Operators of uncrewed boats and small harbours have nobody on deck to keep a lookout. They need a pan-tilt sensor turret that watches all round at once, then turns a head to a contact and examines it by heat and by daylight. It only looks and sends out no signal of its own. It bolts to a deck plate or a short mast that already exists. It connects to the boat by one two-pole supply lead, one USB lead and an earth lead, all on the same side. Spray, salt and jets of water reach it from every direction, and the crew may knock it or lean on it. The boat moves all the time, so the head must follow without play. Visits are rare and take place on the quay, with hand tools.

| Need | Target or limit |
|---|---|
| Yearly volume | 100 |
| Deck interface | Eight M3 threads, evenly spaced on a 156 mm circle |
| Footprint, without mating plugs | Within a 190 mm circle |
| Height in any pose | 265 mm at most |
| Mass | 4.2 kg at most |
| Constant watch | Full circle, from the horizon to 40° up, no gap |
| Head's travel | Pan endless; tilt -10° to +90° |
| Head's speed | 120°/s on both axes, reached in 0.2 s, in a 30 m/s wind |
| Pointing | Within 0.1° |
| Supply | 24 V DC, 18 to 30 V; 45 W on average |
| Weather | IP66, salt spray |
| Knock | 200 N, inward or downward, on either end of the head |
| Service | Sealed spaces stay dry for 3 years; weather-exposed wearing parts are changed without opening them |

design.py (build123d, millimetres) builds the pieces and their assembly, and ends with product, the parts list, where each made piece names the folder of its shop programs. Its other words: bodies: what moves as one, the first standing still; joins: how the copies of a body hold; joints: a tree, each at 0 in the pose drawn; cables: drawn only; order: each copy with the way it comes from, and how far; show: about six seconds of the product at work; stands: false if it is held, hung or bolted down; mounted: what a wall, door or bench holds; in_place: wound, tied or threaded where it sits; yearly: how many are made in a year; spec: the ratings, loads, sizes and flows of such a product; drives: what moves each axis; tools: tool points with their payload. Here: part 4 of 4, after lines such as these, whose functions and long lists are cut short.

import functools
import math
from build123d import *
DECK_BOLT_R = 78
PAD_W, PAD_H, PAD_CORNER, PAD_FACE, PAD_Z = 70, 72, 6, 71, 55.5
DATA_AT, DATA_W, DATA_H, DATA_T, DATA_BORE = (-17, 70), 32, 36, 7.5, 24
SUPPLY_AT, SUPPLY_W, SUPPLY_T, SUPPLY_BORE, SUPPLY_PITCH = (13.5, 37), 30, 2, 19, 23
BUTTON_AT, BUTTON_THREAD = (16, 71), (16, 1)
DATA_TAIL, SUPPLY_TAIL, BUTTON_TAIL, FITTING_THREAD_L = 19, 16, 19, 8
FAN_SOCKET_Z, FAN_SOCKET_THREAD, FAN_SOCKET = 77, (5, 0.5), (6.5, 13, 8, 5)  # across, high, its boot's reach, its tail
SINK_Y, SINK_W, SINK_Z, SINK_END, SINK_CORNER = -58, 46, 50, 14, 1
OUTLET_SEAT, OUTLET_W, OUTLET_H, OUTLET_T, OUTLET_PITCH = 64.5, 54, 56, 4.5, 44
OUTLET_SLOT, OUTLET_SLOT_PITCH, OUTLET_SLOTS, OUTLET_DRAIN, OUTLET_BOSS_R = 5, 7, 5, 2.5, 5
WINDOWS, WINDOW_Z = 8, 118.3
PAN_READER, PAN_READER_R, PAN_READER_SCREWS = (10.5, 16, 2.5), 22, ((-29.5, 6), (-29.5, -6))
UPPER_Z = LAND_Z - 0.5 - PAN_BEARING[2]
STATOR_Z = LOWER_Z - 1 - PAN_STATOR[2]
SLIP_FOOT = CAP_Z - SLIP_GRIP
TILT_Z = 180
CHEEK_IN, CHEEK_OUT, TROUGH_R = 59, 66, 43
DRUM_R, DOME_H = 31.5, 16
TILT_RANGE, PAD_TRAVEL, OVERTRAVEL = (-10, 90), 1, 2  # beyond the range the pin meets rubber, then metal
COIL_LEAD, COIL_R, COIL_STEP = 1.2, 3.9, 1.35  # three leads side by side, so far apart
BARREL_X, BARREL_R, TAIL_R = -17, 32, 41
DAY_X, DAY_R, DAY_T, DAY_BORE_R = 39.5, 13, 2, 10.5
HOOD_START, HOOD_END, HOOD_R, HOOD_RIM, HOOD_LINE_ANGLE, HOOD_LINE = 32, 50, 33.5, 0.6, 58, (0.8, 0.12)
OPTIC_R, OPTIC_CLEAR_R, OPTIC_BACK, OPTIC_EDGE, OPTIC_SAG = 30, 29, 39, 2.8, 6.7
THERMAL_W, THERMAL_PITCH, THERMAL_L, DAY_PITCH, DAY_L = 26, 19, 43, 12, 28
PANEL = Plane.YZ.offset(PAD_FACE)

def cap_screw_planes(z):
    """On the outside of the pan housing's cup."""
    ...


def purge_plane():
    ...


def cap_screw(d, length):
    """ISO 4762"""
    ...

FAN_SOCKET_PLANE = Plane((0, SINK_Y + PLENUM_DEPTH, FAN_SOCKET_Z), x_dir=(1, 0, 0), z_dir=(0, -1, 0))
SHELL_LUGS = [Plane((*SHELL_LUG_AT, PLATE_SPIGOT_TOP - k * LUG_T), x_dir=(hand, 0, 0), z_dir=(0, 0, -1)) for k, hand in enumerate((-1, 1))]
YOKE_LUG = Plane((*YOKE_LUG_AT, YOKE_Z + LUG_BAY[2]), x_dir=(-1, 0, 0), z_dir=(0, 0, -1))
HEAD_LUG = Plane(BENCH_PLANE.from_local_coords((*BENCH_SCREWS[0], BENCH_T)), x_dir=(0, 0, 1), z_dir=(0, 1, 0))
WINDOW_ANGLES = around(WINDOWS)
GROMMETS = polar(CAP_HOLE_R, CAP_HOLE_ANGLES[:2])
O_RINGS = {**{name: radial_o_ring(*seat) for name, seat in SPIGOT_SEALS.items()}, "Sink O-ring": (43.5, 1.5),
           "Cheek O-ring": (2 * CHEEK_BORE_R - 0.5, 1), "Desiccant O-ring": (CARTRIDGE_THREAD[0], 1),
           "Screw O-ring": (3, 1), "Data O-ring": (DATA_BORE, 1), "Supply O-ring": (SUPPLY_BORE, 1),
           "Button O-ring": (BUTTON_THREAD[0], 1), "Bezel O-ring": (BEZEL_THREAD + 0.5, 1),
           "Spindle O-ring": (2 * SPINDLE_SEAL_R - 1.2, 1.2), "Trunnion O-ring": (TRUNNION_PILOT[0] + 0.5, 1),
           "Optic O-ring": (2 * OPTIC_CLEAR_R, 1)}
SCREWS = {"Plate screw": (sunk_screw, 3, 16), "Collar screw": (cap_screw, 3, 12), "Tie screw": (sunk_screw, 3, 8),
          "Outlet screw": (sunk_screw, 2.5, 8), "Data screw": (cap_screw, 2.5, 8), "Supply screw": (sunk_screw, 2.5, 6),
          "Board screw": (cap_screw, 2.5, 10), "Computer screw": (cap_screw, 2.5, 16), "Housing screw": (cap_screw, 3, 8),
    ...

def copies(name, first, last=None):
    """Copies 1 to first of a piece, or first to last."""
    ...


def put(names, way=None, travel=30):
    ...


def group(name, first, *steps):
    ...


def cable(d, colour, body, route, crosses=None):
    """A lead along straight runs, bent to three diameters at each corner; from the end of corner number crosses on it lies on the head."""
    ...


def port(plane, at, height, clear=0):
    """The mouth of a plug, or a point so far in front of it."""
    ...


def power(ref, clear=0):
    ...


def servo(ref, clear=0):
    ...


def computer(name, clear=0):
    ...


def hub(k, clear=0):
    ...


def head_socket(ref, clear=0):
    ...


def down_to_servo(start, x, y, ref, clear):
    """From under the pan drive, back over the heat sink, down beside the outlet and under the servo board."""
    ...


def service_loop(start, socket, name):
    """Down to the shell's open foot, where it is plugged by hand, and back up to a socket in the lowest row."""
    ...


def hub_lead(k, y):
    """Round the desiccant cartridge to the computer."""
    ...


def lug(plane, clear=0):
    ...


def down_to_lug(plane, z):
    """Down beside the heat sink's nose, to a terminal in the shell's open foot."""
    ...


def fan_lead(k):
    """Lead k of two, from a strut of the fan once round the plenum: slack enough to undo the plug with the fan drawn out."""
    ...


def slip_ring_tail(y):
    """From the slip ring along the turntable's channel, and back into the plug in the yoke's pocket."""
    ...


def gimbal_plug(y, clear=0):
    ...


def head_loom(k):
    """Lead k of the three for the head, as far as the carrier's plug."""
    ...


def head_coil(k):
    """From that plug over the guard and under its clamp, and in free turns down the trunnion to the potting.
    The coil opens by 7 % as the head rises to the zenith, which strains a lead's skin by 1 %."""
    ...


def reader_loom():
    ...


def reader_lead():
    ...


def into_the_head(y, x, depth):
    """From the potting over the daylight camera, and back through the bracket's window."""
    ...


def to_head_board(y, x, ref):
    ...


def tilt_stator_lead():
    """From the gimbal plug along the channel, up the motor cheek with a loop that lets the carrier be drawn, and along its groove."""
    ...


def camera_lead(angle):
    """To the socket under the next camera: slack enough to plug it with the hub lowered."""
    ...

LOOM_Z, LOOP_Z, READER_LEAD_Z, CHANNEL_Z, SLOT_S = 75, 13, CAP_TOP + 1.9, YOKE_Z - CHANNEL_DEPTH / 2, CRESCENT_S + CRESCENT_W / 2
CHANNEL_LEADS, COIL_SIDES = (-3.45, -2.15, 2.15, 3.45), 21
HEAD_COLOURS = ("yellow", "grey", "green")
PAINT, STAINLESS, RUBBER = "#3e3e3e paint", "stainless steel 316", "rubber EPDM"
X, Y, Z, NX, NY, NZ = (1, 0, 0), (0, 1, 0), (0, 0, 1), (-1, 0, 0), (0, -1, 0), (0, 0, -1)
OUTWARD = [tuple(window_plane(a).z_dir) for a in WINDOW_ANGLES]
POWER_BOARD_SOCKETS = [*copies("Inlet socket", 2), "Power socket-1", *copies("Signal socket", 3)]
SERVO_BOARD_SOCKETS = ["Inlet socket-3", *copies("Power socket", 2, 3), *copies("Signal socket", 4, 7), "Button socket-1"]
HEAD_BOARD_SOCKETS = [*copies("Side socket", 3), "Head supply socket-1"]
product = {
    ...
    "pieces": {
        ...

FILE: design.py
        # All pins are A4 stainless, and are set wet in jointing compound
        **{name: {"bought": f"ISO2338 {size}", "finish": "stainless steel", "material": STAINLESS}
           for name, size in (("Dowel", "3x8"), ("Small dowel", "2.5x6"), ("Stop pin", "2.5x10"))},
        **{name: {"bought": f"ORING {inside:g}x{cord:g}"} for name, (inside, cord) in O_RINGS.items()},
        # Screws are A4 stainless: inside in medium thread lock; outside, like the trunnions' flanges, wet in jointing compound.
        # The purge screw is set in thread sealant; the earth stud, the hood and the screws of carriers, domes, vent and outlet
        # in conductive sealant, on bare seats. The earth lugs' screws go in dry, and so do those beside the slip ring's
        # polycarbonate case; 0.1 N m on its clamp presses the case with 7 MPa.
        **{name: {"bought": f"{'ISO4762' if kind is cap_screw else 'ISO10642'} M{d:g}x{length}",
                  "finish": "blackened steel" if name in ("Supply screw", "Data screw") else "stainless steel"}
           for name, (kind, d, length) in SCREWS.items()},
    },
    "bodies": {
        "base": ["Base shell-1"],
        "yoke": ["Yoke-1", "Turntable-1", "Spindle-1", "Spindle O-ring-1", "Yoke seal-1", "Bearing spacer-1", "Pan rotor-1",
                 "Pan nut-1", "Pan encoder ring-1", "Slip ring rotor-1", "Encoder carrier-1", "Motor carrier-1", "Encoder dome-1",
                 "Motor dome-1", "Tilt stator-1", "Tilt read head-1", "Tilt wave spring-1", "Stop pin-1", "Small dowel-2",
                 *copies("Dowel", 3, 4), *copies("Pan bearing inner", 2), *copies("Spindle screw", 6), *copies("Yoke screw", 6),
                 *copies("Carrier screw", 6), *copies("Tilt seal", 2), *copies("Tilt bearing outer", 2), *copies("Dome O-ring", 2),
                 *copies("Dome screw", 2), *copies("Tilt reader screw", 2), *copies("Cheek O-ring", 2), *copies("Flange O-ring", 2),
                 "Slip ring bush-1", "Gimbal plug-1", "Carrier plug-1", "Reader plug-1", "Lead guard-1", "Lead clamp-1",
                 *copies("Guard screw", 2), "Earth lug-3", "Earth screw-2"],
        "head": ["Head housing-1", "Rear cover-1", "Cover seal-1", "Hood-1", "Thermal optic-1", *copies("Optic O-ring", 2), "Daylight window-1",
                 "Optical bracket-1", "Thermal camera-1", "Daylight camera-1", "Head board-1", "Trim weight-1", "Weight screw-1",
                 "Purge screw-1", "Cable trunnion-1", "Cable liner-1", "Drive trunnion-1", "Tilt rotor-1", "Tilt encoder scale-1",
                 "Lead potting-1", "Earth lug-4", "Head desiccant-1",
                 *copies("Small dowel", 3, 4), *copies("Trunnion O-ring", 2), *copies("Trunnion screw", 8), *copies("Trunnion nut", 2),
                 *copies("Tilt bearing inner", 2), *copies("Stop pad", 2), *copies("Bracket screw", 4), *copies("Optics screw", 6),
                 *copies("Head spacer", 3), *copies("Head board screw", 3), *HEAD_BOARD_SOCKETS, *copies("Cover screw", 4)],
    },
    "joins": [
        ["Dowel-1", "Base plate-1", "press"], ["Dowel-2", "Base shell-1", "press"], ["Small dowel-1", "Pan housing-1", "press"],
        *[[pin, "Turntable-1", "press"] for pin in copies("Dowel", 3, 4)],
        *[[pin, "Yoke-1", "press"] for pin in ("Small dowel-2", "Stop pin-1")],
        *[[pin, "Head housing-1", "press"] for pin in copies("Small dowel", 3, 4)],
        ["Pan seal-1", "Collar-1", "press"], ["Slip ring bush-1", "Spindle-1", "press"], ["Slip ring rotor-1", "Slip ring bush-1", "press"],
        # Transition fits, which only centre: the shoulder and the pan nut hold these rings
        *[[race, "Pan housing-1", "press"] for race in copies("Pan bearing outer", 2)],
        ["Tilt seal-1", "Encoder carrier-1", "press"], ["Tilt seal-2", "Motor carrier-1", "press"],
        # Removable retaining compound
        ["Tilt bearing outer-2", "Motor carrier-1", "glue"],
        # Medium thread lock
        ["Pan nut-1", "Spindle-1", "glue"], ["Trunnion nut-1", "Cable trunnion-1", "glue"], ["Trunnion nut-2", "Drive trunnion-1", "glue"],
        ["Slip ring clamp-1", "Slip ring-1", "clamp"],
        # Polysulphide, which is tight to vapour and lets each pane settle in its seat
        ["Daylight window-1", "Head housing-1", "glue"],
        *[[pane, bezel, "glue"] for pane, bezel in zip(copies("Collar window", WINDOWS), copies("Bezel", WINDOWS))],
        # Epoxy, and tape under the desiccant and the plugs
        ["Pan stator-1", "Pan housing-1", "glue"], ["Tilt stator-1", "Motor carrier-1", "glue"],
        *[[pad, "Head housing-1", "glue"] for pad in copies("Stop pad", 2)],
        ["Lead potting-1", "Cable trunnion-1", "glue"], ["Cable liner-1", "Cable trunnion-1", "glue"],
        ["Head desiccant-1", "Rear cover-1", "glue"], ["Gimbal plug-1", "Yoke-1", "glue"],
        ["Carrier plug-1", "Encoder carrier-1", "glue"], ["Reader plug-1", "Encoder carrier-1", "glue"],
        *[[socket, "Power board-1", "solder"] for socket in POWER_BOARD_SOCKETS],
        *[[socket, "Servo board-1", "solder"] for socket in SERVO_BOARD_SOCKETS],
        *[[socket, "Camera hub-1", "solder"] for socket in copies("Signal socket", 8, 18)],
        *[[socket, "Head board-1", "solder"] for socket in HEAD_BOARD_SOCKETS],
    ],
    "joints": [
        {"name": "pan", "type": "hinge", "on": "base", "moves": "yoke", "at": [0, 0, UPPER_Z], "axis": list(Z)},
        # The controller's range; at each end the stop pin meets rubber 1 degree further on, and the slot's end at 2.
        {"name": "tilt", "type": "hinge", "on": "yoke", "moves": "head", "at": [0, 0, TILT_Z], "axis": list(NX), "range": list(TILT_RANGE)},
    ],
    "drives": [
        {"joint": "pan", "by": ["Pan stator-1", "Pan rotor-1"], "rated": 0.62, "peak": 1.3, "speed": 120, "brake": False},
        {"joint": "tilt", "by": ["Tilt stator-1", "Tilt rotor-1"], "rated": 0.10, "peak": 0.31, "speed": 120, "brake": False},
    ],
    # The optics are built in, and there is no mount for a further load.
    "tools": [{"on": "Thermal optic-1", "at": [BARREL_X, -OPTIC_BACK - OPTIC_EDGE - OPTIC_SAG, TILT_Z], "payload_kg": 0}],
    # Rails
    #   24 V (18 to 30), 6.3 A fuse, clamped under 54 V for converters and bridges of 60 V: supply receptacle to power board J1
    #   (5.8 A with both drives at their peak), and on from J2 to servo board J1 (4.5 A)
    #   12 V, 3.5 A converter, a fuse to each branch: J3 image computer (1.3 A), J4 fan (0.13 A), J6 head board by the slip ring (0.3 A)
    #   5 V, 3.5 A converter and fuse: J5 camera hub (1.2 A), which feeds and reads the eight collar cameras
    #   Servo board, with its own 5 V and 3.3 V: U2 drives the pan stator (2.5 A peak) from J2, U3 the tilt stator (2 A peak) from J3
    #   by the slip ring; a holding current in the stators thaws the seals. J4 enable button, which puts both bridges to sleep;
    #   an RS-485 pair each for J5 inertial sensor and J6 tilt read head, by the slip ring, and J7 pan read head; J8 image computer
    #   Head board, with its own 5 V: J1 supply and inertial sensor, J2 video to the computer, J3 thermal and J4 daylight camera
    #   Slip ring: 3 phases, 4 encoder, 2 supply, 2 inertial sensor, 3 video and 4 earth ways, which are paired in the gimbal plug
    #   Earth: from the stud through the shell to its lugs; one lead to the power board's J4, and one by the slip ring to the lugs
    #   of yoke and head. The other housings are bonded by the bare faces of their joints.
    "cables": [
        cable(2.6, "red", "base", [port(PANEL, SUPPLY_AT, -SUPPLY_TAIL), port(PANEL, SUPPLY_AT, -SUPPLY_TAIL, -8), power("J1", 8.6), power("J1")]),
        cable(2, "red", "base", [power("J2"), power("J2", 6.5), (44.9, -30, servo("J1", 6.3).Z), servo("J1", 6.3), servo("J1")]),
        cable(1.8, "yellow", "base", [power("J3"), power("J3", 6), (44.4, 30, 78.6), (-47, 30, 78.6), computer("supply", 6.5), computer("supply")]),
        *[cable(1.1, colour, "base", fan_lead(k)) for k, colour in enumerate(("red", "black"))],
        cable(1.2, "red", "base", [FAN_SOCKET_PLANE.offset(-FAN_SOCKET[3]).origin, (0, -29.3, FAN_SOCKET_Z), (41, -29.3, FAN_SOCKET_Z),
                                   power("J4", 5) + Vector(0, 0, 0.9), power("J4") + Vector(0, 0, 0.9)]),
        cable(1.2, "green", "base", [power("J4") - Vector(0, 0, 0.9), power("J4", 5) - Vector(0, 0, 0.9), *down_to_lug(SHELL_LUGS[1], 52)]),
        cable(1.2, "green", "base", [(0, -3, SLIP_FOOT), (0, -3, LOOM_Z), *down_to_lug(SHELL_LUGS[0], LOOM_Z)]),
        cable(1.2, "blue", "base", [port(PANEL, BUTTON_AT, -BUTTON_TAIL), (48, *BUTTON_AT), (48, 30, 50), (48, 30, servo("J4", 5).Z), servo("J4", 5), servo("J4")]),
        cable(2, "grey", "base", [port(PANEL, DATA_AT, -DATA_TAIL), (45, *DATA_AT), (48, -27, 50), (50, -24, 9), (-47, -20, 9),
                                  (-47, computer("data").Y, 9), computer("data", 6.5), computer("data")]),
        cable(1.2, "grey", "base", [servo("J8"), servo("J8", 4), (-45, computer("servo").Y, servo("J8", 4).Z), computer("servo", 4.5), computer("servo")]),
        cable(1.6, "orange", "base", service_loop(hub(0), power, "J5")),
        *[cable(1.6, "grey", "base", hub_lead(k, y)) for k, y in ((1, 20), (2, -20))],
        cable(1.2, "yellow", "base", [(2, -2, SLIP_FOOT), (2, -2, LOOM_Z), (23, 37, LOOM_Z + 2.5), *service_loop((40, 40, LOOM_Z), power, "J6")]),
        cable(1.2, "grey", "base", [(-2, -2, SLIP_FOOT), (-2, -2, LOOM_Z), (-40, -12, LOOM_Z), *service_loop((-54, -12, 52), computer, "head")]),
        cable(2, "orange", "base", down_to_servo((*GROMMETS[0], STATOR_Z), 28, 44, "J2", 6.3)),
        cable(1.3, "orange", "base", down_to_servo((-2, 2, SLIP_FOOT), -28, 44, "J3", 4.5)),
        cable(1, "white", "base", [(-PAN_READER_R - PAN_READER[0] / 2, PAN_READER[1] / 2, READER_LEAD_Z),
                                   *down_to_servo((*GROMMETS[1], READER_LEAD_Z), -33, 42, "J7", 4)]),
        cable(1.2, "white", "base", down_to_servo((0, 2.5, SLIP_FOOT), -26, 48, "J6", 7.5)),
        cable(1.2, "green", "base", down_to_servo((2, 2, SLIP_FOOT), 24, 48, "J5", 7.5)),
        *[cable(1.2, "grey", "base", camera_lead(a)) for a in WINDOW_ANGLES],
        *[cable(1.5, "black", "yoke", slip_ring_tail(y)) for y in (0.75, -0.75)],
        cable(1, "green", "yoke", [gimbal_plug(-5.2) - Vector(0, 0, 1.5), gimbal_plug(-5.2, 7.5) - Vector(0, 0, 2.5), lug(YOKE_LUG, 4), lug(YOKE_LUG)]),
        cable(0.8, "orange", "yoke", tilt_stator_lead()),
        cable(1, "white", "yoke", reader_loom()),
        cable(1, "white", "yoke", reader_lead()),
        *[cable(COIL_LEAD, colour, "yoke", head_loom(k)) for k, colour in enumerate(HEAD_COLOURS)],
        *[cable(COIL_LEAD, colour, "yoke", route, len(route) - COIL_SIDES // 2) for colour, route in zip(HEAD_COLOURS, map(head_coil, range(3)))],
        cable(1.2, "yellow", "head", to_head_board(-1.4, 18, "J1")),
        cable(1.2, "grey", "head", to_head_board(0, 21, "J2")),
        cable(1.2, "green", "head", [*into_the_head(1.4, 24, lug(HEAD_LUG).Y + 0.3), lug(HEAD_LUG, 6), lug(HEAD_LUG)]),
        cable(1.2, "grey", "head", [(BARREL_X + THERMAL_W / 2, 2, head_socket("J3").Z), (11, 2, head_socket("J3").Z), head_socket("J3", 6.5), head_socket("J3")]),
        cable(1.2, "grey", "head", [(DAY_X - 8, 5, TILT_Z - 5), (22, 5, TILT_Z - 11), (22, head_socket("J4").Y, TILT_Z - 11), head_socket("J4", 4), head_socket("J4")]),
    ],
    "order": [
        group("bench", "Optical bracket-1", put(["Thermal camera-1", "Daylight camera-1"], NY), put(copies("Optics screw", 6), Y)),
        group("head board", "Head board-1", put(HEAD_BOARD_SOCKETS, Y)),
        group("hood", "Hood-1", put("Optic O-ring-2", Y), put("Thermal optic-1", Y)),
        group("head", "Head housing-1", put(["Daylight window-1", "Optic O-ring-1"], NY), put("@hood", NY),
              put(copies("Small dowel", 3, 4), Y), put([*copies("Stop pad", 2), "Trunnion O-ring-2"], NX), put("Trunnion O-ring-1", X)),
        group("cover", "Rear cover-1", put(["Trim weight-1", "Cover seal-1", "Head desiccant-1"], NY), put("Weight screw-1", NY),
              put("Purge screw-1", purge_plane().z_dir)),
        group("encoder carrier", "Encoder carrier-1", put("Tilt seal-1", NX), put("Tilt wave spring-1", X),
              put(["Tilt bearing outer-1", "Tilt bearing inner-1"], X), put(["Tilt read head-1", "Dome O-ring-1"], X),
              put(copies("Tilt reader screw", 2), X)),
        group("motor carrier", "Motor carrier-1", put("Tilt seal-2", X), put(["Tilt bearing outer-2", "Tilt bearing inner-2"], NX),
              put(["Tilt stator-1", "Dome O-ring-2"], NX)),
        group("slip ring", ["Slip ring-1", "Slip ring rotor-1"], put("Slip ring bush-1", Z)),
        group("turntable", "Spindle-1", put("@slip ring", NZ, 50), put("Spindle O-ring-1", Z), put("Turntable-1", Z),
              put([*copies("Spindle screw", 6), *copies("Dowel", 3, 4), "Yoke seal-1"], Z)),
        group("cable trunnion", "Cable trunnion-1", {"put": ["Lead potting-1"], "in_place": "poured"}, put("Cable liner-1", X)),
        group("gimbal", "Yoke-1", put(["Gimbal plug-1", "Earth lug-3"], NZ), put("Earth screw-2", NZ),
              put(["Cheek O-ring-1", "Flange O-ring-1"], X), put(["Cheek O-ring-2", "Flange O-ring-2"], NX),
              put("@head", Z, 80), put("@cable trunnion", X), put("Small dowel-2", X), put(["Drive trunnion-1", "Stop pin-1"], NX),
              put(copies("Trunnion screw", 4), X), put(copies("Trunnion screw", 5, 8), NX, 40),
              put("@encoder carrier", X), put("@motor carrier", NX), put([*copies("Carrier screw", 3), "Tilt encoder scale-1"], X),
              put([*copies("Carrier screw", 4, 6), "Tilt rotor-1"], NX), put("Trunnion nut-1", X), put("Trunnion nut-2", NX),
              put(["Lead guard-1", "Carrier plug-1", "Reader plug-1"], X), put("Lead clamp-1", X), put(copies("Guard screw", 2), X),
              put("@bench", Y, 90), put("Earth lug-4", Y, 40), put([*copies("Bracket screw", 4), *copies("Head spacer", 3)], Y, 40),
              put("@head board", Y, 40),
              put(copies("Head board screw", 3), Y, 40),
              put("@cover", Y, 40), put(copies("Cover screw", 4), Y), put("Encoder dome-1", X), put("Motor dome-1", NX),
              put(copies("Dome screw", 2), Y), put("@turntable", NZ), put(copies("Yoke screw", 6), NZ, 60)),
        *[group(f"window {k}", f"Bezel-{k}", put(f"Collar window-{k}", way)) for k, way in enumerate(OUTWARD, 1)],
        group("cameras", "Camera carrier-1", *[step for k, way in enumerate(OUTWARD, 1) for step in (
            put(f"Collar camera-{k}", way, 15), put(copies("Camera screw", 2 * k - 1, 2 * k), [-v for v in way], 12))]),
        group("pan housing", "Pan housing-1", put("Small dowel-1", Z), put(["Pan bearing outer-1", "Pan bearing inner-1"], Z)),
        group("slip ring plate", "Slip ring plate-1", put(["Pan read head-1", *copies("Grommet", 2)], Z), put(copies("Pan reader screw", 2), Z)),
        group("camera hub", "Camera hub-1", put(copies("Signal socket", 8, 15), Z), put(copies("Signal socket", 16, 18), NZ)),
        group("turret", "Collar-1", *[step for k, way in enumerate(OUTWARD, 1) for step in (
            put(f"Bezel O-ring-{k}", way, 12), put(f"@window {k}", way, 15))],
              put("@pan housing", NZ, 50), put(copies("Housing screw", 6), NZ, 50), put("Pan seal-1", Z), put("@gimbal", Z, 60),
              put("Bearing spacer-1", NZ, 50), put(["Pan bearing outer-2", "Pan bearing inner-2"], NZ, 50),
              put("Pan stator-1", NZ, 40), put("Pan rotor-1", NZ, 40), put("Pan encoder ring-1", NZ), put("Pan nut-1", NZ),
              put("@slip ring plate", NZ), put("Slip ring clamp-1", NZ), put(copies("Clamp screw", 2), NZ), put("Slip ring screw-1", NY),
              *[put(f"Cap screw-{k}", plane.z_dir, 15) for k, plane in enumerate(cap_screw_planes(0), 1)],
              put("@cameras", NZ, 50), put([*copies("Standoff", 4), *copies("Hub screw", 5, 8)], NZ, 50),
              put("@camera hub", NZ), put(copies("Hub screw", 4), NZ)),
        group("power board", "Power board-1", put(POWER_BOARD_SOCKETS, X)),
        group("servo board", "Servo board-1", put(SERVO_BOARD_SOCKETS, NZ)),
        group("duct", "Heat sink-1", put(["Fan socket-1", "Inlet O-ring-1"], NY), put("Image computer-1", NX), put(copies("Computer screw", 4), NX),
              put(copies("Board spacer", 4), X), put("@power board", X), put(copies("Board screw", 4), X),
              put(copies("Board spacer", 5, 8), NZ), put("@servo board", NZ), put(copies("Board screw", 5, 8), NZ)),
        group("outlet", "Outlet cover-1", put(["Sink O-ring-1", "Outlet O-ring-1"], NY, 60)),
        group("base plate", "Base plate-1", put(["Plate O-ring-1", "Dowel-1", *copies("Screw O-ring", 6)], Z)),
        put("Base shell-1"),
        {"put": ["@duct"], "path": [[0, 9, 0], [0, 0, -100]]},
        put("Duct tie-1", Y, 60), put("@outlet", Y, 60), put([*copies("Outlet screw", 4), "Tie screw-1"], Y),
        put(["Collar O-ring-1", "Dowel-2"], Z), put("@turret", Z, 40),
        put(copies("Collar screw", 4), NZ, 100), put(["Data O-ring-1", "Supply O-ring-1", "Button O-ring-1"], X),
        put("Data receptacle-1", X), put("Supply receptacle-1", X),
        put([*copies("Data screw", 2), *copies("Supply screw", 4), "Enable button-1", "Breather-1", "Earth stud-1"], X),
        put("Earth lug-1", NZ), put("Earth lug-2", NZ), put("Earth screw-1", NZ),
        put("@base plate", NZ), put(copies("Plate screw", 6), NZ), put("Desiccant O-ring-1", NX), put("Desiccant-1", NX, 40),
        put("Fan-1", NY), put("Grille-1", NY), put(copies("Fan screw", 4), NY), put("Vent cover-1", NY), put(copies("Vent screw", 2), NX),
    ],
    "show": [{"move": {"pan": 70, "tilt": -10}, "seconds": 1}, {"move": {"pan": 140, "tilt": 25}, "seconds": 1},
             {"move": {"pan": 230, "tilt": 90}, "seconds": 1.5}, {"move": {"pan": 360, "tilt": 20}, "seconds": 1.7},
             {"move": {"tilt": 0}, "seconds": 0.8}],
    "stands": False,
    "mounted": ["Base plate-1"],
    "spec": {"grams": 3500, "size": [None, None, TILT_Z + HOOD_R], "volts": 24, "watts": 45, "ip": 66,
             "mates": [["Base plate-1", f"PCD {2 * DECK_BOLT_R}"]],
             "loads": [{"on": "Encoder dome-1", "newtons": 200, "way": list(way), "at": [CHEEK_IN + DOME_H, 0, TILT_Z]} for way in (NX, NZ)],
             "flows": [{"of": "air", "bar": 0.001, "in": [0, SINK_Y + 3, PAD_Z], "out": [0, OUTLET_SEAT, SINK_Z + OUTLET_SLOT_PITCH], "bore": 4}]},
}
